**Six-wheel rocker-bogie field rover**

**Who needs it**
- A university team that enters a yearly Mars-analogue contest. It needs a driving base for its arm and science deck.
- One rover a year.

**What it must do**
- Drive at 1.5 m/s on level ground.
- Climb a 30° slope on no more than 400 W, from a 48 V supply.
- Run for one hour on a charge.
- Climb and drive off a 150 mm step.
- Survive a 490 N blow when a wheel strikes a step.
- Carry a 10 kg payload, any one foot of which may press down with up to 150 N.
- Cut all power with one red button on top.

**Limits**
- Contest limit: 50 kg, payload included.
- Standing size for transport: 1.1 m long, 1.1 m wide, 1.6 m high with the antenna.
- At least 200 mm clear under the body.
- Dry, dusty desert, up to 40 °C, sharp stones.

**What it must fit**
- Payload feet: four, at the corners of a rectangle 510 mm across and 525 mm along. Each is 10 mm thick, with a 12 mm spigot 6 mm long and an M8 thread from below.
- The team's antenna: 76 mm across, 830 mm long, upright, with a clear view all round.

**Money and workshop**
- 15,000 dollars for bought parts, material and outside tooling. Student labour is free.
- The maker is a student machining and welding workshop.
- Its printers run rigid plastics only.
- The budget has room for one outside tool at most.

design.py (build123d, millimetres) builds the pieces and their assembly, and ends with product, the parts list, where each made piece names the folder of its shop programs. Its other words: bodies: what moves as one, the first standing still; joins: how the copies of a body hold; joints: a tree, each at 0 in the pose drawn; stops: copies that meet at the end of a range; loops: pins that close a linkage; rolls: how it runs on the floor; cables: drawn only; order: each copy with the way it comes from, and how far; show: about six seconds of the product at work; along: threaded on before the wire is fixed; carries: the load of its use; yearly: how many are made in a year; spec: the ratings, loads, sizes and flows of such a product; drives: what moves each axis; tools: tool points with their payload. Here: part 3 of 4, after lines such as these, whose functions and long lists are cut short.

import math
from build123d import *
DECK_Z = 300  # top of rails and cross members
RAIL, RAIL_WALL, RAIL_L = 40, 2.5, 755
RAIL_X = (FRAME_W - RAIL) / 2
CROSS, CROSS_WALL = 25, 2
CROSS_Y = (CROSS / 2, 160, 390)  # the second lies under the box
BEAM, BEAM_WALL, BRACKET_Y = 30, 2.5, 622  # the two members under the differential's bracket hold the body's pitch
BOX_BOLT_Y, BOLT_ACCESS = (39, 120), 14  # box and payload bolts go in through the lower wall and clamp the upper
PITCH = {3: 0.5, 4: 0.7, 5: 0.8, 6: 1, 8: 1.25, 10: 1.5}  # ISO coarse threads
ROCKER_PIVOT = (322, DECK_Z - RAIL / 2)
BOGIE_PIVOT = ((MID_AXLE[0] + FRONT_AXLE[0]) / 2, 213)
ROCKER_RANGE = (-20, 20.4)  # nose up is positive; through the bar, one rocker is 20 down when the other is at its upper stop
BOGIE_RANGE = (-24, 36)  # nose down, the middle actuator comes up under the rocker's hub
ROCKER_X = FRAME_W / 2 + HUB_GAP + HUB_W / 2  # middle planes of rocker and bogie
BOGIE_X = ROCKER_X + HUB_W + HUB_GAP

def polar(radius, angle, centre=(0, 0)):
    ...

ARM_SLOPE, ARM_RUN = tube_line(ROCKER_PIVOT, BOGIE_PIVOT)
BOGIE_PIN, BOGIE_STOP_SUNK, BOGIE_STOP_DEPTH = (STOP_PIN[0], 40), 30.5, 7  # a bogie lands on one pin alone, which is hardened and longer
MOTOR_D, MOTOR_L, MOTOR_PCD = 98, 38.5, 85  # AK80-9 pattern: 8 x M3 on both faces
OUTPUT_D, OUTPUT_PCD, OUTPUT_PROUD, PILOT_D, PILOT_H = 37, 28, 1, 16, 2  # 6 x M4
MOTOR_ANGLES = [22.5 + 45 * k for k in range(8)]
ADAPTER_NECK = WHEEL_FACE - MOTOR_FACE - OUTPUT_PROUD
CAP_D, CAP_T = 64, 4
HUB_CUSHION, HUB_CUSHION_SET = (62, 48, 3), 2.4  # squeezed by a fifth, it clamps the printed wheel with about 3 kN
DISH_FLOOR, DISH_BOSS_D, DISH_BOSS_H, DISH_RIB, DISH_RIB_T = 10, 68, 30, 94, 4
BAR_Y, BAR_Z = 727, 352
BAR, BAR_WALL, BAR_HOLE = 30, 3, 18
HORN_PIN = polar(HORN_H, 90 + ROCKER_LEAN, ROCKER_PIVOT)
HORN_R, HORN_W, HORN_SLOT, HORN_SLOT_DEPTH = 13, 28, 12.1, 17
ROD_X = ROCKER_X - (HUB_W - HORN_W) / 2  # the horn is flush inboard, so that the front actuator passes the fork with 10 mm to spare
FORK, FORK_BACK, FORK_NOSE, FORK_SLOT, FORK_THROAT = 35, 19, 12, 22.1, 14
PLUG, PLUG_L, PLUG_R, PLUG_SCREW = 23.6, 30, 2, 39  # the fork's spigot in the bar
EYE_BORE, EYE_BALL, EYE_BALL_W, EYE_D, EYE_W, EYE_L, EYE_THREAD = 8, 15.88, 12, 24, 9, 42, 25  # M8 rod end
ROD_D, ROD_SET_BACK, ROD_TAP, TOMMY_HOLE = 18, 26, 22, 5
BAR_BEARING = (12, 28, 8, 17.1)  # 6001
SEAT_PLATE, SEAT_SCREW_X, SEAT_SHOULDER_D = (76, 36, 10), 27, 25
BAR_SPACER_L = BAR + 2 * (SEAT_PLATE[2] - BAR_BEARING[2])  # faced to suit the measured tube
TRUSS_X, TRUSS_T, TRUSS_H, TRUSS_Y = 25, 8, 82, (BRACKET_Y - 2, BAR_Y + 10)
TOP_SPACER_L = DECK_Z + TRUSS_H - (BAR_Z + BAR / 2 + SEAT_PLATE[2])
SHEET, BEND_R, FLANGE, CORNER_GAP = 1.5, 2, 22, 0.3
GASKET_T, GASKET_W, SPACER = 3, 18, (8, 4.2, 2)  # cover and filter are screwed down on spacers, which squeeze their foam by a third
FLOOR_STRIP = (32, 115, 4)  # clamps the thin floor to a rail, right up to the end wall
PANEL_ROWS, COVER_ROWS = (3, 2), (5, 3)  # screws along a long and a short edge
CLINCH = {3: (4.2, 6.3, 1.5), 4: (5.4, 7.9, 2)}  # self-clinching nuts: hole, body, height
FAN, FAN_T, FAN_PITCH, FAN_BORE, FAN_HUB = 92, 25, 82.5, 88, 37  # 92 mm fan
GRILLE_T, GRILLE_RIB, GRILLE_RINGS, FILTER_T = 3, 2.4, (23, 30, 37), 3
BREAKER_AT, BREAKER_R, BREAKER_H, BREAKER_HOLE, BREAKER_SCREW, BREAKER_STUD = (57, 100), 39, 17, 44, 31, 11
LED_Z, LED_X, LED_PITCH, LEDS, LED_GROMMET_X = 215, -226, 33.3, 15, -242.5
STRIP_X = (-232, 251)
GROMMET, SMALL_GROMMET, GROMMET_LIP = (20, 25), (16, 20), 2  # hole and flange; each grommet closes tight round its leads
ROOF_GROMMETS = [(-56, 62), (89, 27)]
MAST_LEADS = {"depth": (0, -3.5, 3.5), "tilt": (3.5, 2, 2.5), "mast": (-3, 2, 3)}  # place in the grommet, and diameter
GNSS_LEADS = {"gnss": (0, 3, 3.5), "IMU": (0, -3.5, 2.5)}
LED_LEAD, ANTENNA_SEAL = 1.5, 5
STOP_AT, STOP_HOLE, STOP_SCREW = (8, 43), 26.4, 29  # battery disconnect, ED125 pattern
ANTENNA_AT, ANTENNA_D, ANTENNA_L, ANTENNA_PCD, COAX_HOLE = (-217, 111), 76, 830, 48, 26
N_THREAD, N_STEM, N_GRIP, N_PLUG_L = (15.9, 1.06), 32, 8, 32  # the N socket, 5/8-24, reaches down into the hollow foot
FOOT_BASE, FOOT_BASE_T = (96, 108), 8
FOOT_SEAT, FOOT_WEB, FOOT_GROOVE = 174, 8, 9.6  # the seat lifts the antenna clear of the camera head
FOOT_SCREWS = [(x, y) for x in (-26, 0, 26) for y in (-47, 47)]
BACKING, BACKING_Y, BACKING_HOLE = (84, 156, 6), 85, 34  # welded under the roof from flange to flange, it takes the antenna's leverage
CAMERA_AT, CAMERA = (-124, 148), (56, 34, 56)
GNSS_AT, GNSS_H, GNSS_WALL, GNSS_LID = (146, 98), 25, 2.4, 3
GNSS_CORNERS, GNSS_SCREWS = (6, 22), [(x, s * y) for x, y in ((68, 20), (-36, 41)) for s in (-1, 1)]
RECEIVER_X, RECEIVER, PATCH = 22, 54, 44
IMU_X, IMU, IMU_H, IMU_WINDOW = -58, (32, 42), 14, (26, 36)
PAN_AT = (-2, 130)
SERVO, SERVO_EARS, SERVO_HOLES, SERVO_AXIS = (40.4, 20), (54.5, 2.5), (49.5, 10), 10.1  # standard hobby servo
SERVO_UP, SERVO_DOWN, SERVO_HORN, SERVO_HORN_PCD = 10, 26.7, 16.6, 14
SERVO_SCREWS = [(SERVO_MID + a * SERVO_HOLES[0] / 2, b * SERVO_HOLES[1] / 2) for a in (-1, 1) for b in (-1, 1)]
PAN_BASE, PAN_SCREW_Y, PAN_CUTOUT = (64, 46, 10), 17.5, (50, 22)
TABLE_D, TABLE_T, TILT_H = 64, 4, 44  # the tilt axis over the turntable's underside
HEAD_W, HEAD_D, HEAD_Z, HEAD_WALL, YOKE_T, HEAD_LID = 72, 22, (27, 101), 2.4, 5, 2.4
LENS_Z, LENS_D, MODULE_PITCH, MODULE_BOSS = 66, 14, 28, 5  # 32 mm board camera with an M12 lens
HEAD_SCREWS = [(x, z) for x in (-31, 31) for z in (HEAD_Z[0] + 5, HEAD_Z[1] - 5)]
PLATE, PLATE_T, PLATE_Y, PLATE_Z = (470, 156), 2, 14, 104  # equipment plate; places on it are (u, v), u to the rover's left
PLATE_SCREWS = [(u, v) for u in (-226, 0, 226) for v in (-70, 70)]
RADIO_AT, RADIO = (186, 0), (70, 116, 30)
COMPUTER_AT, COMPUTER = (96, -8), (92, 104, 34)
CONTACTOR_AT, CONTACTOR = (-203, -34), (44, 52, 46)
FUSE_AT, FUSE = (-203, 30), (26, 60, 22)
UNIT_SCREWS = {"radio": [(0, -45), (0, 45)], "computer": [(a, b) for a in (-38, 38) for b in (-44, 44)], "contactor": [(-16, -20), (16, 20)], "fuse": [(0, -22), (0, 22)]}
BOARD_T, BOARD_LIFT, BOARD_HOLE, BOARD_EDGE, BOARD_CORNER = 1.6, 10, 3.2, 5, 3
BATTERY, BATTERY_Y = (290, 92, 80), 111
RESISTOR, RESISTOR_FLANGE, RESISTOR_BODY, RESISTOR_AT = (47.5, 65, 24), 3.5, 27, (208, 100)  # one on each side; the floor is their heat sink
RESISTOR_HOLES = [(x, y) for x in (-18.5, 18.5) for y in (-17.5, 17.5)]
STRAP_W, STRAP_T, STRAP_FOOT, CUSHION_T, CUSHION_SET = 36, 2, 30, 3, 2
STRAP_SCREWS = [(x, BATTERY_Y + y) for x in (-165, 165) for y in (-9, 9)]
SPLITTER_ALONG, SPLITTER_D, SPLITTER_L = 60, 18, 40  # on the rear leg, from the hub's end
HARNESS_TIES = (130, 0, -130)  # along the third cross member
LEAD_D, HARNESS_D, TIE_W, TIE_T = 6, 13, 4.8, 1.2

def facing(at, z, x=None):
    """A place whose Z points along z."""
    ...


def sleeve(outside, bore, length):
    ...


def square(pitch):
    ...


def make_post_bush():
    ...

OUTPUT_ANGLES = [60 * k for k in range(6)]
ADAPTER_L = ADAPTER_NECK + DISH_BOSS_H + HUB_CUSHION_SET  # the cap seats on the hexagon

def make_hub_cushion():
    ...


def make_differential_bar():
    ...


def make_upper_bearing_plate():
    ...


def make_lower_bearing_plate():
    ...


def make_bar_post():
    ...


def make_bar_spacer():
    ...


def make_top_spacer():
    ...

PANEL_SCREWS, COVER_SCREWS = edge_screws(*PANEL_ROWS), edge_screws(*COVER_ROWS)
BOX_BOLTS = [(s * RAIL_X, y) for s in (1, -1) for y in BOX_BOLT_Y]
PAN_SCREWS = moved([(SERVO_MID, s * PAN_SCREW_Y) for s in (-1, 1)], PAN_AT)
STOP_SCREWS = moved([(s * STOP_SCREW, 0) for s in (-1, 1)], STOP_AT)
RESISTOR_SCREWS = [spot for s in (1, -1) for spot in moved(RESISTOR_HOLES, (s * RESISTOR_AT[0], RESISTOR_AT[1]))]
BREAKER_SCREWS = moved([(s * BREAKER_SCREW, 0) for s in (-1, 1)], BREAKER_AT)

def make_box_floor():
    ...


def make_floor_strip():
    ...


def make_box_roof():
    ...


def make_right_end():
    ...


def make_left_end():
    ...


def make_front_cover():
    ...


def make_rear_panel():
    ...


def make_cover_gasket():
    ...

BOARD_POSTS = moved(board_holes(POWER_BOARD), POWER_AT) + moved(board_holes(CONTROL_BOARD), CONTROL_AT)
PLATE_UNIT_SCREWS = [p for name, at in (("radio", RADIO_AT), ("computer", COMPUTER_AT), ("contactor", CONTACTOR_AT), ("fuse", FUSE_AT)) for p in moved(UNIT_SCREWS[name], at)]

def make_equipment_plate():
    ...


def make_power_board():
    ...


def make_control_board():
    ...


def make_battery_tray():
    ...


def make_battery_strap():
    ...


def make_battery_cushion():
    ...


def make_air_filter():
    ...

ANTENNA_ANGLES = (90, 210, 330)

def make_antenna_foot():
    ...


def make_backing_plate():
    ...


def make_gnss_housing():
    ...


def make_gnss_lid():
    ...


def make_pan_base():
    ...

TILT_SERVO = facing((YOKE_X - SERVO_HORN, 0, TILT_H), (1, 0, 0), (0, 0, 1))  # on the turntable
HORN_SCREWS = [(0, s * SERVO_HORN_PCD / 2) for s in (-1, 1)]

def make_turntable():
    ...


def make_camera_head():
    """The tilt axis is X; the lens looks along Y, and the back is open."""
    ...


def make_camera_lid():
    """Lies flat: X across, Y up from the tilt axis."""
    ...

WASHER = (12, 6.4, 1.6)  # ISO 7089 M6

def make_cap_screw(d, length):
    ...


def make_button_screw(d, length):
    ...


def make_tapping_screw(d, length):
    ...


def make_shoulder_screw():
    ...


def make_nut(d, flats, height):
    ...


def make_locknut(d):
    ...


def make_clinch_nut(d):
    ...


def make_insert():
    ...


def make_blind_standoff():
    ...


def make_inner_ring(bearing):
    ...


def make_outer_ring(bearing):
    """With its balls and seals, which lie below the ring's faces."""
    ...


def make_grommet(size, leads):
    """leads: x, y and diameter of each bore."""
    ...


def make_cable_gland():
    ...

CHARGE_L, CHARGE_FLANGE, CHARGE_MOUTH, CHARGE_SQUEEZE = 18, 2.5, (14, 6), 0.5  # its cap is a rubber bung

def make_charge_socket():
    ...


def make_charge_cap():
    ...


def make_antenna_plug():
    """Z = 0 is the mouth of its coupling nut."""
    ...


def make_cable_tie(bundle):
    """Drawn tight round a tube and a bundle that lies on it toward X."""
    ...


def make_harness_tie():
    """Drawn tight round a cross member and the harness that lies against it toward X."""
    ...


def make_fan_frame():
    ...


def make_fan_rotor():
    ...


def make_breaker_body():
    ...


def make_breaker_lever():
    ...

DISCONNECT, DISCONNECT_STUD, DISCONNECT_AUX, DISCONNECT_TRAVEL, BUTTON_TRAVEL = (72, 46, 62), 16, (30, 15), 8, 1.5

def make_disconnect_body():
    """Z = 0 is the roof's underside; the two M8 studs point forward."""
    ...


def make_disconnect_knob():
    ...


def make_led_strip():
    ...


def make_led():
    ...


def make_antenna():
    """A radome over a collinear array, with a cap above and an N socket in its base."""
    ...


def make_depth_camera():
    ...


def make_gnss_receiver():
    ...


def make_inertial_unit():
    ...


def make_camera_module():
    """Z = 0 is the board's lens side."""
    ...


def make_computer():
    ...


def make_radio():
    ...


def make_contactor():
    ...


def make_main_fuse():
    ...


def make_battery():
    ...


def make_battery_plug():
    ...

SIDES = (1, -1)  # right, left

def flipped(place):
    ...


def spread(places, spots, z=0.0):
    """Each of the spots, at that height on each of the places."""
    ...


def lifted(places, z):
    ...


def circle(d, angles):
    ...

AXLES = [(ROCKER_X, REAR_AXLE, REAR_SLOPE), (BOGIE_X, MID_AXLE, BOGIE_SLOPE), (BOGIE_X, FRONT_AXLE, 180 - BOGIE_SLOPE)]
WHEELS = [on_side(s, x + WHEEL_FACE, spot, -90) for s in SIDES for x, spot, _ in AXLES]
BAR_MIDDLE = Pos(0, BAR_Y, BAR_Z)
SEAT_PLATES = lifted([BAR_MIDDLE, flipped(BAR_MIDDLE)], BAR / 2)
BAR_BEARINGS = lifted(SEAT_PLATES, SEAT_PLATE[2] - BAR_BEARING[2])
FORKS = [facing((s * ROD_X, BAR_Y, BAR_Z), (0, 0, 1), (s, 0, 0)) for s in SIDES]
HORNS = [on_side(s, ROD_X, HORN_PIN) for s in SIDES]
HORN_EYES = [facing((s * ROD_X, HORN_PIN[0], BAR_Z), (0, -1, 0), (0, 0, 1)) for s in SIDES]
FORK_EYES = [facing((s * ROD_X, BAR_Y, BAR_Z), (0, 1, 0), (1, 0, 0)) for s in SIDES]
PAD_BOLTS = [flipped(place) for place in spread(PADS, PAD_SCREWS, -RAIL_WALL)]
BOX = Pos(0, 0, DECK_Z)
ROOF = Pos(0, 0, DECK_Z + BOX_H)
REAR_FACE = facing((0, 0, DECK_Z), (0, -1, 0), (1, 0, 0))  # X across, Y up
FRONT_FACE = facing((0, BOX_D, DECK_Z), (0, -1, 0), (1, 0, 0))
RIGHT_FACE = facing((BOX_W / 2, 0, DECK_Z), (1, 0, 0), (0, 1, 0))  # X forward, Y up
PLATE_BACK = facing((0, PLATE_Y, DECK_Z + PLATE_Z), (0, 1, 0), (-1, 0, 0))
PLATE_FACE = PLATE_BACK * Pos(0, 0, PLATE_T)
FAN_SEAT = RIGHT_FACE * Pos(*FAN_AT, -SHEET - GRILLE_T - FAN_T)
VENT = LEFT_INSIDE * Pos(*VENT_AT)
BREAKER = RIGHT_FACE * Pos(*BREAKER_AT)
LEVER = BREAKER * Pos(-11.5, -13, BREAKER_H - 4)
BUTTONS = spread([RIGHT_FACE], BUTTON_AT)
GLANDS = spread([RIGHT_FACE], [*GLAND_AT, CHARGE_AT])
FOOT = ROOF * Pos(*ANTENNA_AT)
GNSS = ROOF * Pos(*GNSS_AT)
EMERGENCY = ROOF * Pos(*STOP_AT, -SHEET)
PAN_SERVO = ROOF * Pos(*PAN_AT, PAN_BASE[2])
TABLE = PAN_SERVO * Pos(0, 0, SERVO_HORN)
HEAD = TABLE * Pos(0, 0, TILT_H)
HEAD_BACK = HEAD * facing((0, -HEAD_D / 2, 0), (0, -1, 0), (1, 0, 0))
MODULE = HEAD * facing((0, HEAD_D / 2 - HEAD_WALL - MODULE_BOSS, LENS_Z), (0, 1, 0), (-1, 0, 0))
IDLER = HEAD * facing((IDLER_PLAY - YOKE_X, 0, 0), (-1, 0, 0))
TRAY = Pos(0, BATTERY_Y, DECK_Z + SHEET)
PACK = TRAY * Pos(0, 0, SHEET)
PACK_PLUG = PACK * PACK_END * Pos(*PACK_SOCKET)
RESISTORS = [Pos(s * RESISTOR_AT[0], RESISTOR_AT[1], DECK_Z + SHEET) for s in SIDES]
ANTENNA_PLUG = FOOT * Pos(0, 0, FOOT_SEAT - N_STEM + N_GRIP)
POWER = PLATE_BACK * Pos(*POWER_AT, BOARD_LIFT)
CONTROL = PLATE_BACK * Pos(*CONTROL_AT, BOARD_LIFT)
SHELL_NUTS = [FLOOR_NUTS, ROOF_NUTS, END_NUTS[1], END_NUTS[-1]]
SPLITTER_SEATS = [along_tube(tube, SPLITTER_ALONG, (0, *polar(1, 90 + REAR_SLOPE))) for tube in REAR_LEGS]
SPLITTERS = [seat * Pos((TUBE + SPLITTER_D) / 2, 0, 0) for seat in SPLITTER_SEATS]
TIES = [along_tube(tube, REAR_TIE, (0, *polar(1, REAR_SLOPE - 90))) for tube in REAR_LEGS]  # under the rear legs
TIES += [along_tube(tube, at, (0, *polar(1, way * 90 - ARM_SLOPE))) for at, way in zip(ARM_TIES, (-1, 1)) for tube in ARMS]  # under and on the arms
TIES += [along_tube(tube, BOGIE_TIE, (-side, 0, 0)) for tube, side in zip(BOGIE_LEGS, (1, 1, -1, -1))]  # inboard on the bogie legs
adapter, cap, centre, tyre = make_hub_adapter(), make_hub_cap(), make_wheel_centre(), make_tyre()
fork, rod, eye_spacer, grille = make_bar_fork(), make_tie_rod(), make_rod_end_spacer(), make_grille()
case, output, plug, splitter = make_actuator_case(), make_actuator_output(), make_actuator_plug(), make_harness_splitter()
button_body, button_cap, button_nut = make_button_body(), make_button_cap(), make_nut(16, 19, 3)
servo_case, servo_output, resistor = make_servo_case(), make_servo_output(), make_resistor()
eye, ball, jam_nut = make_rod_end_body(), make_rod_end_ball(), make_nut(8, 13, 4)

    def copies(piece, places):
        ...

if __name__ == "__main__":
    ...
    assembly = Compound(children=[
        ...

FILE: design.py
        *copies(make_hub_cushion(), lifted(WHEELS, DISH_BOSS_H - (HUB_CUSHION[2] - HUB_CUSHION_SET) / 2)),  # Hub cushion
        *copies(cap, lifted(WHEELS, ADAPTER_L - ADAPTER_NECK)),  # Hub cap
        *copies(make_cap_screw(4, 60), spread(WHEELS, circle(OUTPUT_PCD, OUTPUT_ANGLES), ADAPTER_L - ADAPTER_NECK + CAP_T)),  # Wheel screw
        Pos(0, BAR_Y, DECK_Z - BEAM) * make_post_bush(),  # Post bush-1
        Pos(0, BAR_Y, DECK_Z) * make_bar_post(),  # Bar post-1
        BAR_MIDDLE * make_differential_bar(),  # Differential bar-1
        SEAT_PLATES[0] * make_upper_bearing_plate(),  # Upper bearing plate-1
        SEAT_PLATES[1] * make_lower_bearing_plate(),  # Lower bearing plate-1
        *copies(make_cap_screw(5, 45), spread(SEAT_PLATES[:1], [(s * SEAT_SCREW_X, 0) for s in SIDES], SEAT_PLATE[2] - 5)),  # Bearing plate screw
        *copies(make_inner_ring(BAR_BEARING), BAR_BEARINGS),  # Bar bearing inner
        *copies(make_outer_ring(BAR_BEARING), BAR_BEARINGS),  # Bar bearing outer
        Pos(0, BAR_Y, BAR_Z - BAR_SPACER_L / 2) * make_bar_spacer(),  # Bar spacer-1
        Pos(0, BAR_Y, DECK_Z + TRUSS_H - TOP_SPACER_L) * make_top_spacer(),  # Top spacer-1
        *copies(fork, FORKS),  # Bar fork
        *copies(make_button_screw(5, 12), spread([p for f in FORKS for p in (f, flipped(f))], [(-PLUG_SCREW, 0)], BAR / 2)),  # Fork screw
        *copies(eye_spacer, lifted([p for f in FORKS for p in (f, flipped(f))], EYE_BALL_W / 2)),  # Rod end spacer
        *copies(make_button_screw(8, 50), lifted(FORKS, FORK / 2)),  # Fork bolt
        *copies(make_button_screw(8, 40), lifted(HORNS, HORN_W / 2)),  # Horn bolt
        *copies(make_locknut(8), lifted(map(flipped, HORNS), HORN_W / 2) + lifted(map(flipped, FORKS), FORK / 2)),  # Locknut M8
        *copies(eye, HORN_EYES),  # Rod end
        *copies(eye, FORK_EYES),  # Left-hand rod end
        *copies(ball, HORN_EYES),  # Rod end ball
        *copies(ball, FORK_EYES),  # Left-hand rod end ball
        *copies(jam_nut, lifted(HORN_EYES, -ROD_SET_BACK)),  # Jam nut
        *copies(jam_nut, lifted(FORK_EYES, -ROD_SET_BACK)),  # Left-hand jam nut
        *[facing((s * ROD_X, HORN_PIN[0] + ROD_SET_BACK, BAR_Z), (0, 1, 0), (1, 0, 0)) * rod for s in SIDES],  # Tie rod
        BOX * make_box_floor(),  # Box floor-1
        BOX * make_box_roof(),  # Box roof-1
        BOX * make_right_end(),  # Right end-1
        BOX * make_left_end(),  # Left end-1
        REAR_FACE * Pos(0, 0, -SHEET) * make_rear_panel(),  # Rear panel-1
        FRONT_FACE * make_front_cover(),  # Front cover-1
        FRONT_FACE * Pos(0, 0, SHEET) * make_cover_gasket(),  # Cover gasket-1
        *copies(sleeve(*SPACER), spread([FRONT_FACE], COVER_SCREWS, SHEET) + spread([VENT], square(FAN_PITCH), GRILLE_T)),  # Spacer
        *copies(make_clinch_nut(4), [BOX * nut for nuts in SHELL_NUTS for nut in nuts]),  # Panel nut
        *copies(make_button_screw(4, 8), spread([REAR_FACE], PANEL_SCREWS)),  # Rear panel screw
        *copies(make_button_screw(4, 10), map(flipped, spread([FRONT_FACE], COVER_SCREWS))),  # Cover screw
        *copies(make_floor_strip(), spread([BOX], [(s * RAIL_X, sum(BOX_BOLT_Y) / 2) for s in SIDES], SHEET)),  # Floor strip
        *copies(make_locknut(6), spread([BOX], BOX_BOLTS, SHEET + FLOOR_STRIP[2])),  # Locknut M6
        *copies(sleeve(*WASHER), map(flipped, spread([BOX], BOX_BOLTS, -RAIL_WALL))),  # Washer M6
        *copies(make_cap_screw(6, 20), map(flipped, spread([BOX], BOX_BOLTS, -RAIL_WALL - WASHER[2]))),  # Box bolt
        *copies(grille, [FAN_SEAT * Pos(0, 0, FAN_T), VENT, VENT * Pos(0, 0, GRILLE_T + SPACER[2])]),  # Grille
        VENT * Pos(0, 0, GRILLE_T - (FILTER_T - SPACER[2]) / 2) * make_air_filter(),  # Air filter-1
        FAN_SEAT * make_fan_frame(),  # Fan frame-1
        FAN_SEAT * make_fan_rotor(),  # Fan rotor-1
        *copies(make_button_screw(4, 40), spread([FAN_SEAT], square(FAN_PITCH), FAN_T + GRILLE_T + SHEET)),  # Fan screw
        *copies(make_button_screw(4, 16), map(flipped, spread([VENT], square(FAN_PITCH), -SHEET))),  # Vent screw
        *copies(make_locknut(4), [*map(flipped, spread([FAN_SEAT], square(FAN_PITCH))), *spread([VENT], square(FAN_PITCH), 2 * GRILLE_T + SPACER[2]), *spread(RESISTORS, RESISTOR_HOLES, RESISTOR_FLANGE)]),  # Locknut M4
        *copies(make_cable_gland(), GLANDS[:2]),  # Cable gland
        GLANDS[2] * make_charge_socket(),  # Charge socket-1
        GLANDS[2] * Pos(0, 0, CHARGE_FLANGE) * make_charge_cap(),  # Charge cap-1
        *copies(make_nut(20, 26, 6), lifted(map(flipped, GLANDS), SHEET)),  # Gland nut
        BREAKER * make_breaker_body(),  # Breaker-1
        LEVER * make_breaker_lever(),  # Breaker lever-1
        *copies(make_clinch_nut(4), map(flipped, spread([RIGHT_FACE], BREAKER_SCREWS, -SHEET))),  # Breaker nut
        *copies(make_cap_screw(4, 16), spread([RIGHT_FACE], BREAKER_SCREWS, BREAKER_H - 5)),  # Breaker screw
        BUTTONS[0] * button_body,  # Start button-1
        BUTTONS[1] * button_body,  # Mode button-1
        BUTTONS[2] * button_body,  # Halt button-1
        BUTTONS[0] * button_cap,  # Start cap-1
        BUTTONS[1] * button_cap,  # Mode cap-1
        BUTTONS[2] * button_cap,  # Halt cap-1
        *copies(button_nut, lifted(map(flipped, BUTTONS), SHEET)),  # Button nut
        REAR_FACE * Pos(STRIP_X[0], LED_Z) * make_led_strip(),  # LED strip-1
        *copies(make_led(), spread([REAR_FACE], [(LED_X + LED_PITCH * k, LED_Z) for k in range(LEDS)], 1)),  # LED
        REAR_FACE * Pos(LED_GROMMET_X, LED_Z) * make_grommet(SMALL_GROMMET, [(0, 0, LED_LEAD)]),  # Small grommet-1
        FOOT * make_grommet(GROMMET, [(0, 0, ANTENNA_SEAL)]),  # Grommet-1
        ROOF * Pos(*ROOF_GROMMETS[0]) * make_grommet(GROMMET, MAST_LEADS.values()),  # Mast grommet-1
        ROOF * Pos(*ROOF_GROMMETS[1]) * make_grommet(GROMMET, GNSS_LEADS.values()),  # GNSS grommet-1
        EMERGENCY * make_disconnect_body(),  # Emergency stop-1
        EMERGENCY * make_disconnect_knob(),  # Emergency stop knob-1
        *copies(make_button_screw(4, 8), spread([ROOF], STOP_SCREWS)),  # Emergency stop screw
        FOOT * make_antenna_foot(),  # Antenna foot-1
        FOOT * Pos(0, 0, -SHEET - BACKING[2]) * make_backing_plate(),  # Backing plate-1
        *copies(make_cap_screw(5, 16), spread([FOOT], FOOT_SCREWS, FOOT_BASE_T)),  # Foot screw
        FOOT * Pos(0, 0, FOOT_SEAT) * make_antenna(),  # Antenna-1
        ANTENNA_PLUG * make_antenna_plug(),  # Antenna plug-1
        *copies(make_cap_screw(5, 16), map(flipped, spread([FOOT], circle(ANTENNA_PCD, ANTENNA_ANGLES), FOOT_SEAT - FOOT_WEB))),  # Antenna screw
        ROOF * Pos(*CAMERA_AT) * make_depth_camera(),  # Depth camera-1
        flipped(ROOF * Pos(*CAMERA_AT, -SHEET)) * make_button_screw(6.35, 9.5),  # Camera screw-1
        GNSS * make_gnss_housing(),  # GNSS housing-1
        GNSS * Pos(0, 0, GNSS_H) * make_gnss_lid(),  # GNSS lid-1
        GNSS * Pos(RECEIVER_X, 0, GNSS_WALL) * make_gnss_receiver(),  # GNSS receiver-1
        GNSS * Pos(IMU_X, 0, GNSS_WALL) * make_inertial_unit(),  # Inertial unit-1
        *copies(make_clinch_nut(3), map(flipped, spread([GNSS], GNSS_SCREWS, -SHEET))),  # GNSS nut
        *copies(make_cap_screw(3, 35), spread([GNSS], GNSS_SCREWS, GNSS_H + GNSS_LID)),  # GNSS screw
        ROOF * Pos(*PAN_AT) * make_pan_base(),  # Pan base-1
        *copies(make_clinch_nut(4), map(flipped, spread([ROOF], PAN_SCREWS, -SHEET))),  # Pan base nut
        *copies(make_button_screw(4, 16), spread([ROOF], PAN_SCREWS, PAN_BASE[2])),  # Pan base screw
        *copies(servo_case, [PAN_SERVO, TABLE * TILT_SERVO]),  # Servo case
        *copies(servo_output, [PAN_SERVO, TABLE * TILT_SERVO]),  # Servo output
        *copies(make_tapping_screw(2.9, 9.5), spread([PAN_SERVO, TABLE * TILT_SERVO], SERVO_SCREWS, SERVO_EARS[1])),  # Servo screw
        TABLE * make_turntable(),  # Turntable-1
        *copies(make_button_screw(3, 8), spread([TABLE], HORN_SCREWS, TABLE_T) + [HEAD * facing((HEAD_W / 2, y, z), (1, 0, 0)) for y, z in HORN_SCREWS]),  # Horn screw
        IDLER * make_insert(),  # Idler insert-1
        IDLER * Pos(0, 0, YOKE_T + 1) * make_shoulder_screw(),  # Idler screw-1
        HEAD * make_camera_head(),  # Camera head-1
        HEAD_BACK * make_camera_lid(),  # Camera lid-1
        *copies(make_tapping_screw(2.9, 9.5), spread([HEAD_BACK], HEAD_SCREWS, HEAD_LID)),  # Camera lid screw
        MODULE * make_camera_module(),  # Mast camera-1
        *copies(make_tapping_screw(2.2, 6.5), map(flipped, spread([MODULE], square(MODULE_PITCH), -1.6))),  # Mast camera screw
        PLATE_BACK * make_equipment_plate(),  # Equipment plate-1
        *copies(make_blind_standoff(), spread([PLATE_BACK], PLATE_SCREWS, -PLATE_Y)),  # Plate standoff
        *copies(make_button_screw(4, 8), spread([PLATE_FACE], PLATE_SCREWS)),  # Plate screw
        *copies(sleeve(CLINCH[3][0], 3, BOARD_LIFT), spread([PLATE_BACK], BOARD_POSTS)),  # Board standoff
        POWER * make_power_board(),  # Power board-1
        CONTROL * make_control_board(),  # Control board-1
        *copies(make_button_screw(3, 8), spread([PLATE_BACK], BOARD_POSTS, BOARD_LIFT + BOARD_T)),  # Board screw
        PLATE_FACE * Pos(*RADIO_AT) * make_radio(),  # Radio-1
        PLATE_FACE * Pos(*COMPUTER_AT) * make_computer(),  # Computer-1
        PLATE_FACE * Pos(*CONTACTOR_AT) * make_contactor(),  # Contactor-1
        PLATE_FACE * Pos(*FUSE_AT) * make_main_fuse(),  # Main fuse-1
        *copies(make_button_screw(4, 8), map(flipped, spread([PLATE_BACK], PLATE_UNIT_SCREWS))),  # Unit screw
        TRAY * make_battery_tray(),  # Battery tray-1
        PACK * make_battery(),  # Battery-1
        PACK_PLUG * make_battery_plug(),  # Battery plug-1
        PACK * make_battery_strap(),  # Battery strap-1
        PACK * Pos(0, 0, BATTERY[2] + CUSHION_SET - CUSHION_T) * make_battery_cushion(),  # Battery cushion-1
        *copies(make_clinch_nut(4), spread([BOX], STRAP_SCREWS, 2 * SHEET + STRAP_T)),  # Strap nut
        *copies(make_button_screw(4, 10), map(flipped, spread([BOX], STRAP_SCREWS))),  # Strap screw
        RESISTORS[0] * resistor,  # Dump resistor-1
        RESISTORS[1] * resistor,  # Brake resistor-1
        *copies(make_button_screw(4, 12), map(flipped, spread([BOX], RESISTOR_SCREWS))),  # Resistor screw
        *copies(splitter, SPLITTERS),  # Harness splitter

        *copies(make_cable_tie(SPLITTER_D), [p for z in (-10, 10) for p in lifted(SPLITTER_SEATS, z)]),  # Splitter tie
        *copies(make_cable_tie(LEAD_D + 0.4), TIES),  # Cable tie
        *copies(make_harness_tie(), [facing((x, CROSS_Y[2], DECK_Z - CROSS / 2), (1, 0, 0), (0, -1, 0)) for x in HARNESS_TIES]),  # Harness tie
    ])


# ---------------------------------------------------------------- pieces
ALU, SHEET_ALU, STEEL = "aluminium 6061-T6", "aluminium 5052-H32", "alloy steel 42CrMo4"
GREY_PAINT, GREY_PLASTIC, ANODISED = "#c3cacd paint", "#bcc5cc plastic", "#1b1b1d anodised"
MADE = [
    (ALU, "aluminium", "Right rail, Left rail, Cross member, Bracket member, Front member, Pivot bush, Stop bush, Post bush, Bracket side, Bracket top, Deck pad, Inner spacer, Outer spacer"),
    (ALU, "aluminium", "Rocker hub, Rear leg, Rocker arm, Knuckle, Bogie hub, Bogie leg, Motor mount, Motor ring, Hub adapter, Floor strip"),
    (ALU, "aluminium", "Upper bearing plate, Lower bearing plate, Bar spacer, Top spacer, Bar fork, Rod end spacer, Tie rod"),
    (ALU, GREY_PAINT, "Backing plate"),
    (ALU, ANODISED, "Differential bar, Hub cap, Tyre ring"),
    (STEEL, "zinc steel", "Rocker shaft, Bogie shaft, Bar post, Shaft washer"),
    (SHEET_ALU, GREY_PAINT, "Box floor, Box roof, Right end, Left end, Rear panel, Front cover"),
    (SHEET_ALU, "aluminium", "Equipment plate, Battery tray"),
    (SHEET_ALU, "black paint", "Battery strap"),
    ("foam", "black foam", "Cover gasket, Battery cushion, Air filter"),
    ("TPU", "#232120 rubber", "Tyre"),
    ("PA12", "#232120 plastic", "Turntable"),
    ("rubber EPDM", "black rubber", "Hub cushion"),
    ("PETG", "#26282a plastic", "Wheel centre"),
    ("ASA", "#26282a plastic", "Grille, Pan base"),
    ("ASA", GREY_PLASTIC, "Antenna foot, GNSS housing, GNSS lid, Camera head, Camera lid"),
    ("FR4", "blue", "Power board"),
    ("FR4", "green", "Control board"),
]
STANDARD = {
    "ISO4762 M3x10": "Motor screw", "ISO4762 M3x35": "GNSS screw", "ISO4762 M4x12": "Bracket screw", "ISO4762 M4x16": "Breaker screw", "ISO4762 M4x60": "Wheel screw",
    "ISO4762 M5x16": "Foot screw, Antenna screw", "ISO4762 M5x45": "Bearing plate screw", "ISO2338 10x30": "Rocker stop", "ISO4762 M6x20": "Box bolt",
    "ISO7380 M3x8": "Horn screw, Board screw", "ISO7380 M3x10": "Ring screw", "ISO7380 M4x8": "Rear panel screw, Emergency stop screw, Plate screw, Unit screw",
    "ISO7380 M4x10": "Cover screw, Strap screw, Pad screw", "ISO7380 M4x12": "Resistor screw", "ISO7380 M4x16": "Vent screw, Pan base screw", "ISO7380 M4x40": "Fan screw", "ISO7380 M5x12": "Fork screw",
    "ISO7380 M8x40": "Horn bolt", "ISO7380 M8x50": "Fork bolt", "TAPPING 2.9x9.5": "Servo screw, Camera lid screw", "TAPPING 3.5x9.5": "Tyre screw", "TAPPING 2.2x6.5": "Mast camera screw",
    "ISO10511 M4": "Locknut M4", "ISO7040 M6": "Locknut M6", "ISO7040 M8": "Locknut M8", "ISO7040 M10": "Locknut M10", "ISO4035 M8": "Jam nut",
    "ISO7089 M6": "Washer M6", "INSERT M3x5": "Idler insert", "STANDOFF M3x10": "Board standoff",
    "CLINCH M3": "GNSS nut", "CLINCH M4": "Panel nut, Breaker nut, Pan base nut, Strap nut",
    "BEARING 6004": "Pivot bearing inner, Pivot bearing outer", "BEARING 6001": "Bar bearing inner, Bar bearing outer",
}
SCREW_FINISHES = dict.fromkeys(("Ring screw", "Tyre screw", "Pad screw", "Fork screw", "Fork bolt", "Bracket screw", "GNSS screw", "Emergency stop screw", "Breaker screw", "Foot screw", "Camera lid screw"), "blackened steel")
SCREW_FINISHES |= dict.fromkeys(("Rear panel screw", "Cover screw", "Fan screw", "Vent screw"), "zinc steel")


def unit(name, material, finish, grams, *threads, **more):
    return {"bought": name, "material": material, "finish": finish, "grams": grams, **({"threads": list(threads)} if threads else {}), **more}


def thread(d, spot, start, end, male=False, pitch=None):
    return {"male": male, "d": d, "pitch": pitch or PITCH[d], "from": [*spot, start], "to": [*spot, end]}


def back_threads(name):
    return [thread(4, p, 0, 8) for p in UNIT_SCREWS[name]]


ACTUATOR = "brushless actuator of the AK80-9 class, 48 V, 9:1 planetary gearbox, 9 N m rated, 18 N m peak, with encoder and CAN driver"
ROD_END, LEFT_ROD_END = (f"spherical rod end bearing, male M8 {hand}-hand, bore 8, PTFE lined, 10 kN" for hand in ("right", "left"))
CABLE_TIE = "black nylon cable tie, 4.8 wide, 200 long, 220 N"
HOBBY_SERVO = "hobby servo standard 60 g, metal gears, 270 deg, 0.7 N m, 5 V 1 A, with disc horn"
AXIAL_FAN = "axial fan 92 x 92 x 25, 12 V 2 W, 87 m3/h"
CIRCUIT_BREAKER = "panel circuit breaker 50 A, 58 V DC, with switching lever"
EMERGENCY_STOP = "emergency stop battery disconnect switch ED125, 125 A, 80 V DC, latching, with auxiliary contact"
BUTTON_COLOURS = {"Start": ("green", "#1c7a52"), "Mode": ("white", "#f0d8d0"), "Halt": ("red", "#a82440")}
CHARGE_SOCKET = "sealed panel socket M20 x 1.5 with rubber cap, keyed, two shrouded contacts, 60 V 10 A"
LED_STRIP = "addressable LED strip, 30 a metre, 5 V 4 W, sealed, self-adhesive"
BOUGHT = {
    "Actuator case": unit(ACTUATOR, "aluminium", ANODISED, 425, *[thread(3, p, z, z + way * 7) for p in circle(MOTOR_PCD, MOTOR_ANGLES) for z, way in ((0, -1), (-MOTOR_L, 1))]),
    "Actuator output": unit(ACTUATOR, "steel", "steel", 60, *[thread(4, p, OUTPUT_PROUD, OUTPUT_PROUD - 9) for p in circle(OUTPUT_PCD, OUTPUT_ANGLES)]),
    "Actuator plug": unit("keyed plug XT30 (2+2), 30 A peak, power and CAN", "pa6", "black plastic", 4),
    "Harness splitter": unit("moulded harness splitter, 30 A, with three XT30 (2+2) sockets for the drive leads", "pvc", "black plastic", 18),
    "Cable tie": unit(CABLE_TIE, "pa66", "black plastic", 1.5),
    "Harness tie": unit(CABLE_TIE, "pa66", "black plastic", 1.5),
    "Splitter tie": unit(CABLE_TIE, "pa66", "black plastic", 1.5),
    "Circlip": unit("bore circlip DIN 472 42 x 1.75, groove 44.5 x 1.85", "spring steel", "blackened spring steel", 5.4, flexible=True),
    "Bogie stop": unit("hardened dowel pin 10 m6 x 40, steel, ISO 8734", "hardened steel, 60 HRC", "ground steel", 24.7),
    "Rod end": unit(ROD_END, "zinc steel", "zinc steel", 21.7, thread(8, (0, 0), -EYE_L, EYE_THREAD - EYE_L, True)),
    "Rod end ball": unit(ROD_END, "bearing steel", "chrome", 10.3),
    "Left-hand rod end": unit(LEFT_ROD_END, "zinc steel", "zinc steel", 21.7, thread(8, (0, 0), -EYE_L, EYE_THREAD - EYE_L, True) | {"hand": "left"}),
    "Left-hand rod end ball": unit(LEFT_ROD_END, "bearing steel", "chrome", 10.3),
    "Left-hand jam nut": unit("thin nut M8, left-hand", "zinc steel", "zinc steel", 3, thread(8, (0, 0), 0, 4) | {"hand": "left"}),
    "Spacer": unit("aluminium round spacer M4 x 2, plain, outside 8", "aluminium", "aluminium", 0.2),
    "Fan frame": unit(AXIAL_FAN, "pbt, glass-filled", "black plastic", 50),
    "Fan rotor": unit(AXIAL_FAN, "pbt, glass-filled", "black plastic", 34),
    "Cable gland": unit("split cable gland M20 x 1.5 in two halves, for a 13 mm cable with its plugs on, nylon, IP54", "pa6", "black plastic", 13, thread(20, (0, 0), 0, -8, True, 1.5)),
    "Charge socket": unit(CHARGE_SOCKET, "pa6", "black plastic", 14, thread(20, (0, 0), 0, -10, True, 1.5)),
    "Charge cap": unit(CHARGE_SOCKET, "rubber", "black rubber", 2),
    "Gland nut": unit("gland locknut M20 x 1.5, nylon", "pa6", "black plastic", 2, thread(20, (0, 0), 0, 6, False, 1.5)),
    "Breaker": unit(CIRCUIT_BREAKER, "pbt", "black plastic", 110),
    "Breaker lever": unit(CIRCUIT_BREAKER, "pbt", "#eed98a plastic", 4),
    "Button nut": unit("panel nut M16 x 1", "brass", "nickel", 3, thread(16, (0, 0), 0, 3, False, 1)),
    "LED strip": unit(LED_STRIP, "polyimide", "#30365a plastic", 10),
    "LED": unit(LED_STRIP, "silicone", "white plastic", 0.2),
    "Grommet": unit("slit sealing grommet for a 20 mm hole, one lead of 5, 1.5 mm panel", "rubber", "black rubber", 3, flexible=True),
    "Mast grommet": unit("slit sealing grommet for a 20 mm hole, three leads of 2.5 to 3.5, 1.5 mm panel", "rubber", "black rubber", 3, flexible=True),
    "GNSS grommet": unit("slit sealing grommet for a 20 mm hole, two leads of 2.5 to 3.5, 1.5 mm panel", "rubber", "black rubber", 3, flexible=True),
    "Small grommet": unit("slit sealing grommet for a 16 mm hole, one lead of 1.5, 1.5 mm panel", "rubber", "black rubber", 1.8, flexible=True),
    "Emergency stop": unit(EMERGENCY_STOP, "pbt", "black plastic", 330, *[thread(4, (s * STOP_SCREW, 0), 0, -9) for s in SIDES]),
    "Emergency stop knob": unit(EMERGENCY_STOP, "abs", "#ee2f48 plastic", 45),
    "Antenna": unit("omnidirectional antenna 2.4 GHz, 10 dBi, 76 x 830, 50 ohm N socket", "asa", "white plastic", 850, *[thread(5, p, 0, 12) for p in circle(ANTENNA_PCD, ANTENNA_ANGLES)], thread(N_THREAD[0], (0, 0), -N_STEM, N_GRIP + 1 - N_STEM, True, N_THREAD[1])),
    "Antenna plug": unit("N plug, 50 ohm, crimped", "brass", "nickel", 28, thread(N_THREAD[0], (0, 0), 0, -N_GRIP - 1, False, N_THREAD[1])),
    "Depth camera": unit("stereo depth camera, USB, 5 V 2 W", "aluminium", "black plastic", 150, thread(6.35, (0, 0), 0, 9, False, 1.27)),
    "Camera screw": unit("camera screw 1/4-20 x 3/8", "stainless steel", "stainless steel", 4, thread(6.35, (0, 0), 0, -9.5, True, 1.27)),
    "GNSS receiver": unit("RTK satellite receiver with patch antenna, USB, 5 V 0.7 W", "ceramic", "#59616e plastic", 70),
    "Inertial unit": unit("nine-axis inertial sensor, I2C, 5 V 0.2 W", "aluminium", "#59616e plastic", 20),
    "Servo case": unit(HOBBY_SERVO, "pa6, glass-filled", "black plastic", 59),
    "Servo output": unit(HOBBY_SERVO, "aluminium", "aluminium", 4, *[thread(3, p, SERVO_HORN, SERVO_HORN - 3.5) for p in circle(SERVO_HORN_PCD, (0, 90, 180, 270))]),
    "Idler screw": unit("socket head pivot screw, shoulder 4 x 6, thread M3 x 5", "steel", "blackened steel", 1.7, thread(3, (0, 0), -YOKE_T - 1, -YOKE_T - 6, True)),
    "Mast camera": unit("board camera 32 x 32, M12 lens, USB, 5 V 1 W", "FR4", "black plastic", 14),
    "Plate standoff": unit("self-clinching standoff M4 x 14, blind, steel", "steel", GREY_PAINT, 3.6, thread(4, (0, 0), PLATE_Y, PLATE_Y - 8)),
    "Radio": unit("network radio 2.4 GHz, 12 V 7 W", "aluminium", "white plastic", 260, *back_threads("radio")),
    "Computer": unit("embedded computer with heat sink, 12 V 20 W", "aluminium", "dark grey paint", 420, *back_threads("computer")),
    "Contactor": unit("changeover DC contactor 100 A, 72 V, coil 12 V 4 W", "pbt", "black plastic", 210, *back_threads("contactor")),
    "Main fuse": unit("fuse holder with MIDI fuse 60 A, 58 V", "pa6", "black plastic", 45, *back_threads("fuse")),
    "Battery": unit("lithium-ion battery pack 13S4P, 48 V 20 Ah, 60 A, with protection circuit (BMS), thermistor, XT90 socket and fused XT30 charge socket", "lithium-ion cells", "#2456a8 plastic", 3900),
    "Battery plug": unit("keyed anti-spark plug XT90, 90 A", "pa6", "yellow plastic", 8),
    "Dump resistor": unit("aluminium-cased braking resistor 8.2 ohm, 100 W", "aluminium", "aluminium", 115),
    "Brake resistor": unit("aluminium-cased braking resistor 0.1 ohm, 100 W", "aluminium", "aluminium", 115),
}
for name, (colour, shade) in BUTTON_COLOURS.items():
    push_button = f"square-bezel push button 16 mm, {colour}, momentary, 24 V 1 A"
    BOUGHT[f"{name} button"] = unit(push_button, "pc", "#2a1c1e plastic", 9, thread(16, (0, 0), 0, -12, True, 1))
    BOUGHT[f"{name} cap"] = unit(push_button, "pc", f"{shade} plastic", 1)
PIECES = {name: {"folder": name.lower().replace(" ", "_"), "material": material, "finish": finish} for material, finish, names in MADE for name in names.split(", ")}
PIECES |= {name: {"bought": size, **({"finish": SCREW_FINISHES[name]} if name in SCREW_FINISHES else {})} for size, names in STANDARD.items() for name in names.split(", ")}
PIECES |= BOUGHT


# ---------------------------------------------------------------- bodies, joins and joints
def some(name, *numbers):
    return [f"{name}-{n}" for n in numbers]


def batch(name, count, k=0):
    """The k-th set of that many copies."""
    return some(name, *range(k * count + 1, (k + 1) * count + 1))


def each(k, *names):
    return [f"{name}-{k + 1}" for name in names]


def drive_parts(w):
    return each(w, "Motor mount", "Motor ring", "Actuator case", "Actuator plug") + batch("Motor screw", 8, w) + batch("Ring screw", 8, w)


def hub_parts(p):
    """What turns with the hub of pivot p: the two rocker pivots come first, then the two bogie pivots."""
    return batch("Pivot bearing outer", 2, p) + each(p, "Outer spacer", "Circlip")


HANDS = ("right", "left")
WHEEL_NAMES = [f"{hand} {place} wheel" for hand in HANDS for place in ("rear", "middle", "front")]
BODIES = {"frame": ["Right rail-1"]}
for k, hand in enumerate(HANDS):
    BODIES[f"{hand} rocker"] = (
        each(k, "Rocker hub", "Rear leg", "Rocker arm", "Knuckle", "Bogie shaft", "Bogie stop", "Horn bolt", "Locknut M8", "Harness splitter") + hub_parts(k) + drive_parts(3 * k)
        + batch("Pivot bearing inner", 2, k + 2) + each(k + 2, "Inner spacer", "Shaft washer", "Locknut M10") + each(k + 6, "Shaft washer", "Locknut M10")
        + each(k, "Rod end ball") + some("Splitter tie", k + 1, k + 3) + some("Cable tie", k + 1, k + 3, k + 5)
    )
    BODIES[f"{hand} bogie"] = each(k, "Bogie hub") + batch("Bogie leg", 2, k) + hub_parts(k + 2) + drive_parts(3 * k + 1) + drive_parts(3 * k + 2) + batch("Cable tie", 2, k + 3)
    BODIES[f"{hand} tie rod"] = each(k, "Tie rod", "Rod end", "Jam nut", "Left-hand rod end", "Left-hand jam nut")
for w, name in enumerate(WHEEL_NAMES):
    BODIES[name] = each(w, "Actuator output", "Hub adapter", "Wheel centre", "Tyre", "Tyre ring", "Hub cushion", "Hub cap") + batch("Tyre screw", 6, w) + batch("Wheel screw", 6, w)
BODIES["differential bar"] = (
    each(0, "Differential bar", "Upper bearing plate", "Lower bearing plate") + batch("Bearing plate screw", 2) + batch("Bar bearing outer", 2) + batch("Bar fork", 2)
    + batch("Fork screw", 4) + batch("Rod end spacer", 4) + batch("Fork bolt", 2) + some("Locknut M8", 3, 4) + batch("Left-hand rod end ball", 2)
)
BODIES["turntable"] = ["Servo output-1", "Turntable-1", "Servo case-2", "Idler insert-1", "Idler screw-1", *batch("Horn screw", 2), *batch("Servo screw", 4, 1)]
BODIES["camera head"] = ["Servo output-2", "Camera head-1", "Camera lid-1", "Mast camera-1", *batch("Horn screw", 2, 1), *batch("Camera lid screw", 4), *batch("Mast camera screw", 4)]
BODIES["fan rotor"] = ["Fan rotor-1"]
BODIES["stop knob"] = ["Emergency stop knob-1"]
BODIES["breaker lever"] = ["Breaker lever-1"]
BODIES |= {f"{name.lower()} button": [f"{name} cap-1"] for name in BUTTON_COLOURS}

SHELL = ["Box floor-1", "Box roof-1", "Right end-1", "Left end-1"]
SHELL_NUT_NAMES = [some("Panel nut", *range(first + 1, first + len(nuts) + 1)) for k, nuts in enumerate(SHELL_NUTS) for first in [sum(map(len, SHELL_NUTS[:k]))]]
MEMBERS = [*batch("Cross member", len(CROSS_Y)), "Bracket member-1", "Front member-1"]
WELDS = [(member, rail) for member in MEMBERS for rail in ("Right rail-1", "Left rail-1")]  # all are TIG welds
WELDS += [(bush, rail) for k, rail in enumerate(("Right rail-1", "Left rail-1")) for bush in each(k, "Pivot bush") + batch("Stop bush", 2, k)]  # dressed flush
WELDS += [("Post bush-1", "Front member-1")] + [(side, member) for side in batch("Bracket side", 2) for member in MEMBERS[-2:]]
WELDS += [(end, wall) for end in SHELL[2:] for wall in SHELL[:2]] + [("Backing plate-1", "Box roof-1")]
PRESSED = [(nut, wall) for wall, nuts in zip(SHELL, SHELL_NUT_NAMES) for nut in nuts] + [("Idler insert-1", "Turntable-1")]
PRESSED += list(zip(batch("Rocker stop", 4) + batch("Bogie stop", 2), batch("Stop bush", 4) + batch("Knuckle", 2)))
PRESSED += [("Bar bearing outer-1", "Upper bearing plate-1"), ("Bar bearing outer-2", "Lower bearing plate-1")]
for name, count, wall in (("Breaker nut", 2, "Right end"), ("GNSS nut", 4, "Box roof"), ("Pan base nut", 2, "Box roof"), ("Strap nut", 4, "Battery strap"), ("Plate standoff", 6, "Rear panel"), ("Board standoff", 8, "Equipment plate")):
    PRESSED += [(copy, f"{wall}-1") for copy in batch(name, count)]
PRESSED += [tuple(each(w, "Actuator plug", "Actuator case")) for w in range(6)] + [("Battery plug-1", "Battery-1"), ("Charge cap-1", "Charge socket-1")]  # pushed in and pulled out by hand
GROMMETS = each(0, "Grommet", "Mast grommet", "GNSS grommet")
SNAPS = [("Small grommet-1", "Rear panel-1")] + [(grommet, "Box roof-1") for grommet in GROMMETS]
GLUED = [("LED strip-1", "Rear panel-1"), ("Cover gasket-1", "Front cover-1"), ("Battery cushion-1", "Battery strap-1")]  # self-adhesive
SOLDERED = [(led, "LED strip-1") for led in batch("LED", LEDS)]
TIED = list(zip(batch("Cable tie", len(TIES)), batch("Rear leg", 2) + 2 * batch("Rocker arm", 2) + batch("Bogie leg", 4)))  # they lock on their own ratchet
TIED += [(tie, "Cross member-3") for tie in batch("Harness tie", len(HARNESS_TIES))]
for k in range(2):
    hub_name, rear, middle, front = f"Rocker hub-{k + 1}", *batch("Motor mount", 3, k)
    WELDS += [(f"Rear leg-{k + 1}", hub_name), (f"Rear leg-{k + 1}", rear), (f"Rocker arm-{k + 1}", hub_name), tuple(each(k, "Rocker arm", "Knuckle"))]
    WELDS += [(tube, end) for tube, mount_name in zip(batch("Bogie leg", 2, k), (middle, front)) for end in (f"Bogie hub-{k + 1}", mount_name)]
    TIED += [(tie, held) for tie in some("Splitter tie", k + 1, k + 3) for held in each(k, "Rear leg", "Harness splitter")]
JOINS = [[*pair, how] for pairs, how in ((WELDS, "weld"), (PRESSED, "press"), (SNAPS, "snap"), (GLUED, "glue"), (SOLDERED, "solder"), (TIED, "tie")) for pair in pairs]


def point(place, *offset):
    return tuple((place * Pos(*offset)).position) if offset else tuple(place.position)


def hinge(name, on, at, axis, span=None, **more):
    return {"name": name, "type": "hinge", "on": on, "moves": name, "at": list(at), "axis": axis, **({"range": list(span)} if span else {}), **more}


def push(name, at, axis, travel, pair):
    return {"name": name, "type": "slide", "on": "frame", "moves": name, "at": list(at), "axis": axis, "range": [0, travel], "holds_by": pair}


X_AXIS, Z_AXIS = [1, 0, 0], [0, 0, 1]
JOINTS, STOPS, LOOPS = [], [], []  # rockers and bogies swing free: the ground sets them, and the bar keeps the frame halfway between the rockers
for k, (hand, side) in enumerate(zip(HANDS, SIDES)):
    JOINTS += [
        hinge(f"{hand} rocker", "frame", (side * ROCKER_X, *ROCKER_PIVOT), X_AXIS, ROCKER_RANGE, holds_by="load"),
        hinge(f"{hand} bogie", f"{hand} rocker", (side * BOGIE_X, *BOGIE_PIVOT), X_AXIS, BOGIE_RANGE, holds_by="load"),
        {"name": f"{hand} tie rod", "type": "ball", "on": f"{hand} rocker", "moves": f"{hand} tie rod", "at": list(point(HORNS[k])), "axis": [0, 1, 0]},  # a rod end turns freely on its bolt, but tilts only 14 degrees
    ]
    STOPS += [{"joint": f"{hand} rocker", "at": end, "between": [f"Rocker hub-{n + 1}", f"Rocker stop-{2 * n + 1}"]} for end, n in zip(ROCKER_RANGE, (1 - k, k))]
    STOPS += [{"joint": f"{hand} bogie", "at": end, "between": each(k, "Bogie hub", "Bogie stop")} for end in BOGIE_RANGE]
    LOOPS += [{"between": [f"{hand} tie rod", "differential bar"], "type": "ball", "at": list(point(FORKS[k])), "axis": Z_AXIS}]
JOINTS += [hinge(name, f"{HANDS[w // 3]} {'bogie' if w % 3 else 'rocker'}", point(WHEELS[w]), X_AXIS) for w, name in enumerate(WHEEL_NAMES)]
JOINTS += [
    hinge("differential bar", "frame", point(BAR_MIDDLE), Z_AXIS),  # it has no stops of its own: the tie rods keep it within 5 degrees each way
    hinge("turntable", "frame", point(TABLE), Z_AXIS, (-135, 135)),
    hinge("camera head", "turntable", point(HEAD), X_AXIS, (-60, 20)),  # it leans back no further, so that a palm reaches the emergency stop; panned past 90, it looks down 20 at most
    hinge("fan rotor", "frame", point(FAN_SEAT), X_AXIS),  # its own motor turns it whenever the power is on
    hinge("breaker lever", "frame", point(LEVER), X_AXIS, (0, 25), holds_by=each(0, "Breaker lever", "Breaker")),
    push("stop knob", point(EMERGENCY), [0, 0, -1], DISCONNECT_TRAVEL, each(0, "Emergency stop knob", "Emergency stop")),
    *[push(f"{name.lower()} button", point(place), [-1, 0, 0], BUTTON_TRAVEL, each(0, f"{name} cap", f"{name} button")) for name, place in zip(BUTTON_COLOURS, BUTTONS)],  # they spring back
]
# The controller limits the wheels to 1.5 m/s, and in a turn on the spot the middle pair to 4 N m, so that no bogie rears.
# The actuators have no holding brake: their drivers hold the rover, and without power a resistor brakes it to a creep (0.6 m/s on 30 degrees).
DRIVES = [{"joint": name, "by": each(w, "Actuator case", "Actuator output"), "rated": 9, "peak": 18, "speed": 810, "brake": False} for w, name in enumerate(WHEEL_NAMES)]
DRIVES += [{"joint": name, "by": each(k, "Servo case", "Servo output"), "rated": 0.23, "peak": 0.7, "speed": 300, "brake": False} for k, name in enumerate(("turntable", "camera head"))]


# ---------------------------------------------------------------- order of assembly
RIGHT, LEFT, AHEAD, BEHIND, ABOVE, BELOW = (1, 0, 0), (-1, 0, 0), (0, 1, 0), (0, -1, 0), (0, 0, 1), (0, 0, -1)


def put(names, way=None, travel=60, *then):
    """One step: the copies come from that way; then: further straight moves on their way out."""
    step = {"put": [names] if isinstance(names, str) else list(names)}
    if then:
        return step | {"path": [[travel * c for c in way], *map(list, then)]}
    return step | ({"from": list(way), "travel": travel} if way else {})


def group(name, steps, *way):
    return [{"group": name, "steps": steps}, put(f"@{name}", *way)]


def sideways(k):
    """Outboard and inboard on that side."""
    return (RIGHT, LEFT) if k == 0 else (LEFT, RIGHT)


def nut_steps(seat, way, travel=20, *then):
    return [put(each(seat, name), way, travel, *then) for name in ("Shaft washer", "Locknut M10")]


def bearing_steps(p, way):
    rings = [some("Pivot bearing inner", n) + some("Pivot bearing outer", n) for n in (2 * p + 1, 2 * p + 2)]
    return [put(rings[0], way), put(each(p, "Outer spacer"), way), put(each(p, "Inner spacer"), way), put(rings[1], way), put(each(p, "Circlip"), way)]


def leg_steps(tube, w):
    down = (0, *polar(-1, AXLES[w % 3][2]))
    return [put(tube, down, 30), put(each(w, "Motor mount"), down, 30)]


def drive_steps(w):
    out, inward = sideways(w // 3)
    return [put(each(w, "Actuator case", "Actuator output"), inward), put(batch("Motor screw", 8, w), out, 20), put(each(w, "Motor ring"), inward, 20), put(batch("Ring screw", 8, w), inward, 20)]


def side_steps(k):
    out, inward = sideways(k)
    forward = (0, *polar(1, -ARM_SLOPE))
    rocker = [put(each(k, "Rocker hub")), *leg_steps(each(k, "Rear leg"), 3 * k), put(each(k, "Rocker arm"), forward, 30), put(each(k, "Knuckle"), forward, 30)]
    rocker += [*bearing_steps(k, out), put(each(k, "Bogie shaft"), out), *nut_steps(k + 6, inward), put(each(k, "Bogie stop"), out, BOGIE_PIN[1]), *drive_steps(3 * k)]
    bogie = [put(each(k, "Bogie hub")), *leg_steps(each(2 * k, "Bogie leg"), 3 * k + 1), *leg_steps(each(2 * k + 1, "Bogie leg"), 3 * k + 2)]
    bogie += [*bearing_steps(k + 2, out), *drive_steps(3 * k + 1), *drive_steps(3 * k + 2)]
    steps = [put(each(k, "Rocker shaft"), out, 90), *nut_steps(k + 4, inward), put(batch("Rocker stop", 2, k), out, 30)]
    return steps + group(f"{HANDS[k]} rocker", rocker, out, 80) + nut_steps(k, out) + group(f"{HANDS[k]} bogie", bogie, out, 80) + nut_steps(k + 2, out)


def rod_steps(k):
    out, inward = sideways(k)
    rod_ends = [put(each(k, "Tie rod"))]
    for eye, nut, way, back in (("Rod end", "Jam nut", BEHIND, AHEAD), ("Left-hand rod end", "Left-hand jam nut", AHEAD, BEHIND)):
        rod_ends += group(f"{eye.lower()} {k + 1}", [put(each(k, eye, f"{eye} ball")), put(each(k, nut), back, 25)], way, 25)
    steps = group(f"{HANDS[k]} tie rod", rod_ends, AHEAD, 32, [60 * c for c in out]) + [put(batch("Rod end spacer", 2, k), out, 30)]
    return steps + [put(each(k, "Horn bolt"), out), put(each(k, "Locknut M8"), inward, 20), put(each(k, "Fork bolt"), ABOVE), put(each(k + 2, "Locknut M8"), BELOW, 20)]


def wheel_steps(w):
    out, inward = sideways(w // 3)
    wheel = [put(each(w, "Wheel centre")), put(each(w, "Tyre"), inward, 100), put(each(w, "Tyre ring"), inward, 20), put(batch("Tyre screw", 6, w), inward, 20)]
    steps = [put(each(w, "Hub adapter"), out, 30), *group(WHEEL_NAMES[w], wheel, out)]
    return steps + [put(each(w, "Hub cushion"), out, 80), put(each(w, "Hub cap"), out, 80), put(batch("Wheel screw", 6, w), out, 120), put(each(w, "Actuator plug"), (0, *polar(1, AXLES[w % 3][2])), 8, [-30 * c for c in out])]


def bolt_steps(k):
    """The box is bolted to a rail; strip and nuts come in through its open front."""
    way_in = ([45 * c for c in sideways(k)[1]], (0, 0, 12), OUT_FRONT)
    return [put(each(k, "Floor strip"), ABOVE, 12, *way_in), put(batch("Washer M6", 2, k), BELOW), put(batch("Box bolt", 2, k), BELOW), put(batch("Locknut M6", 2, k), ABOVE, 12, *way_in)]


def wall_steps(k):
    """A wall of the box with the clinch nuts of its rear and front flange."""
    nuts, rear = SHELL_NUT_NAMES[k], PANEL_ROWS[k // 2]
    return [put(SHELL[k]), put(nuts[:rear], AHEAD, 10), put(nuts[rear:], BEHIND, 10)]


# Screws in tapped holes of the frame, legs, drives and bar get medium thread locker; the M10 locknuts are tightened to 20 N m.
OUT_FRONT = (0, 220, 0)
COVER_SPACERS, VENT_SPACERS = batch("Spacer", len(COVER_SCREWS)), some("Spacer", *range(len(COVER_SCREWS) + 1, len(COVER_SCREWS) + 5))
FRAME_STEPS = [put("Right rail-1"), put(MEMBERS, LEFT, 30), put("Left rail-1", LEFT, 30), *[put(each(k, "Pivot bush") + batch("Stop bush", 2, k), sideways(k)[0]) for k in range(2)], put(["Post bush-1", *batch("Bracket side", 2)], ABOVE, 30)]
FRAME_STEPS += [put(batch("Deck pad", 4), ABOVE, 20), put(batch("Pad screw", len(PAD_BOLTS)), BELOW), put("Bar post-1", ABOVE, 130), *nut_steps(8, BELOW)]
BAR_STEPS = [put("Differential bar-1"), put("Upper bearing plate-1", ABOVE, 20), put("Lower bearing plate-1", BELOW, 20), put(batch("Bearing plate screw", 2), ABOVE)]
BAR_STEPS += [put(each(1, "Bar bearing inner", "Bar bearing outer"), BELOW, 20), put("Bar spacer-1", ABOVE), put(each(0, "Bar bearing inner", "Bar bearing outer"), ABOVE, 20)]
BAR_STEPS += [put("Bar fork-1", RIGHT), put("Bar fork-2", LEFT), put(some("Fork screw", 1, 3), ABOVE, 20), put(some("Fork screw", 2, 4), BELOW, 20)]
HEAD_STEPS = [put("Camera head-1"), put("Mast camera-1", BEHIND, 30), put(batch("Mast camera screw", 4), BEHIND, 30), put("Camera lid-1", BEHIND, 20), put(batch("Camera lid screw", 4), BEHIND, 20)]
MAST_STEPS = [put("Pan base-1"), put(each(0, "Servo case", "Servo output"), ABOVE, 40), put(batch("Servo screw", 4), ABOVE, 20)]
TABLE_STEPS = [put("Turntable-1"), put("Idler insert-1", LEFT, 10)]
PLATE_STEPS = [put("Equipment plate-1"), put(batch("Board standoff", 8), BEHIND, 15), put(each(0, "Radio", "Computer", "Contactor", "Main fuse"), AHEAD, 20)]
PLATE_STEPS += [put(batch("Unit screw", len(PLATE_UNIT_SCREWS)), BEHIND, 15), put(each(0, "Power board", "Control board"), AHEAD, 20), put(batch("Board screw", 8), AHEAD, 15)]
BOX_STEPS = [
    *wall_steps(0),
    *group("right end", [*wall_steps(2), put(batch("Breaker nut", 2), LEFT, 10)], ABOVE, 30), *group("left end", wall_steps(3), ABOVE, 30),
    *group("roof", [*wall_steps(1), put("Backing plate-1", BELOW, 30), put(batch("GNSS nut", 4) + batch("Pan base nut", 2), BELOW, 10)], ABOVE, 30),
    put("Grille-1", LEFT, 40, (0, 0, -25), OUT_FRONT), put(each(0, "Fan frame", "Fan rotor"), LEFT, 40, (0, 0, -25), OUT_FRONT), put(batch("Fan screw", 4), RIGHT), put(batch("Locknut M4", 4), LEFT, 15),
    *[put(names, RIGHT, 40, OUT_FRONT) for names in ("Grille-2", "Air filter-1", VENT_SPACERS, "Grille-3")], put(batch("Vent screw", 4), LEFT, 30), put(batch("Locknut M4", 4, 1), RIGHT, 15),
    put(batch("Cable gland", 2), RIGHT, 20), put(each(0, "Charge socket", "Charge cap"), RIGHT, 30), put(batch("Gland nut", 3), LEFT, 25, (0, 0, -10), OUT_FRONT),
    put(each(0, "Breaker", "Breaker lever"), RIGHT, 40), put(batch("Breaker screw", 2), RIGHT, 30),
    *[put(each(0, f"{name} button", f"{name} cap"), RIGHT, 40) for name in BUTTON_COLOURS], put(batch("Button nut", 3), LEFT, 35),
    put("Emergency stop-1", BELOW, 45, OUT_FRONT), put(batch("Emergency stop screw", 2), ABOVE, 15), put("Emergency stop knob-1", ABOVE, 40), put(GROMMETS, ABOVE, 30),
    put("Depth camera-1", ABOVE, 20), put("Camera screw-1", BELOW, 40, OUT_FRONT),
    *group("antenna", [put("Antenna foot-1"), put("Antenna-1", ABOVE, 120), put(batch("Antenna screw", 3), BELOW, 190), put("Antenna plug-1", BELOW, 190)], ABOVE, 30), put(batch("Foot screw", 6), ABOVE, 100),
    put("GNSS housing-1", ABOVE, 20), put(each(0, "GNSS receiver", "Inertial unit"), ABOVE, 30), put("GNSS lid-1", ABOVE, 20), put(batch("GNSS screw", 4), ABOVE, 40),
    *group("pan base", MAST_STEPS, ABOVE, 30), put(batch("Pan base screw", 2), ABOVE, 30), *group("turntable", TABLE_STEPS, ABOVE, 20), put(batch("Horn screw", 2), ABOVE, 70),
    put(each(1, "Servo case", "Servo output"), RIGHT, 40), put(batch("Servo screw", 4, 1), RIGHT, 30),
    *group("camera head", HEAD_STEPS, ABOVE, 50), put(batch("Horn screw", 2, 1), RIGHT, 15), put("Idler screw-1", LEFT, 20),
    *group("rear panel", [put("Rear panel-1"), put(batch("Plate standoff", 6), BEHIND, 20), put("Small grommet-1", BEHIND, 15), put(["LED strip-1", *batch("LED", LEDS)], BEHIND, 10)], BEHIND, 30),
    put(batch("Rear panel screw", len(PANEL_SCREWS)), BEHIND, 15), *group("equipment", PLATE_STEPS, AHEAD, 200), put(batch("Plate screw", 6), AHEAD, 180),
]
STRAP_STEPS = [put("Battery strap-1"), put(batch("Strap nut", 4), ABOVE, 10), put("Battery cushion-1", BELOW, 20)]
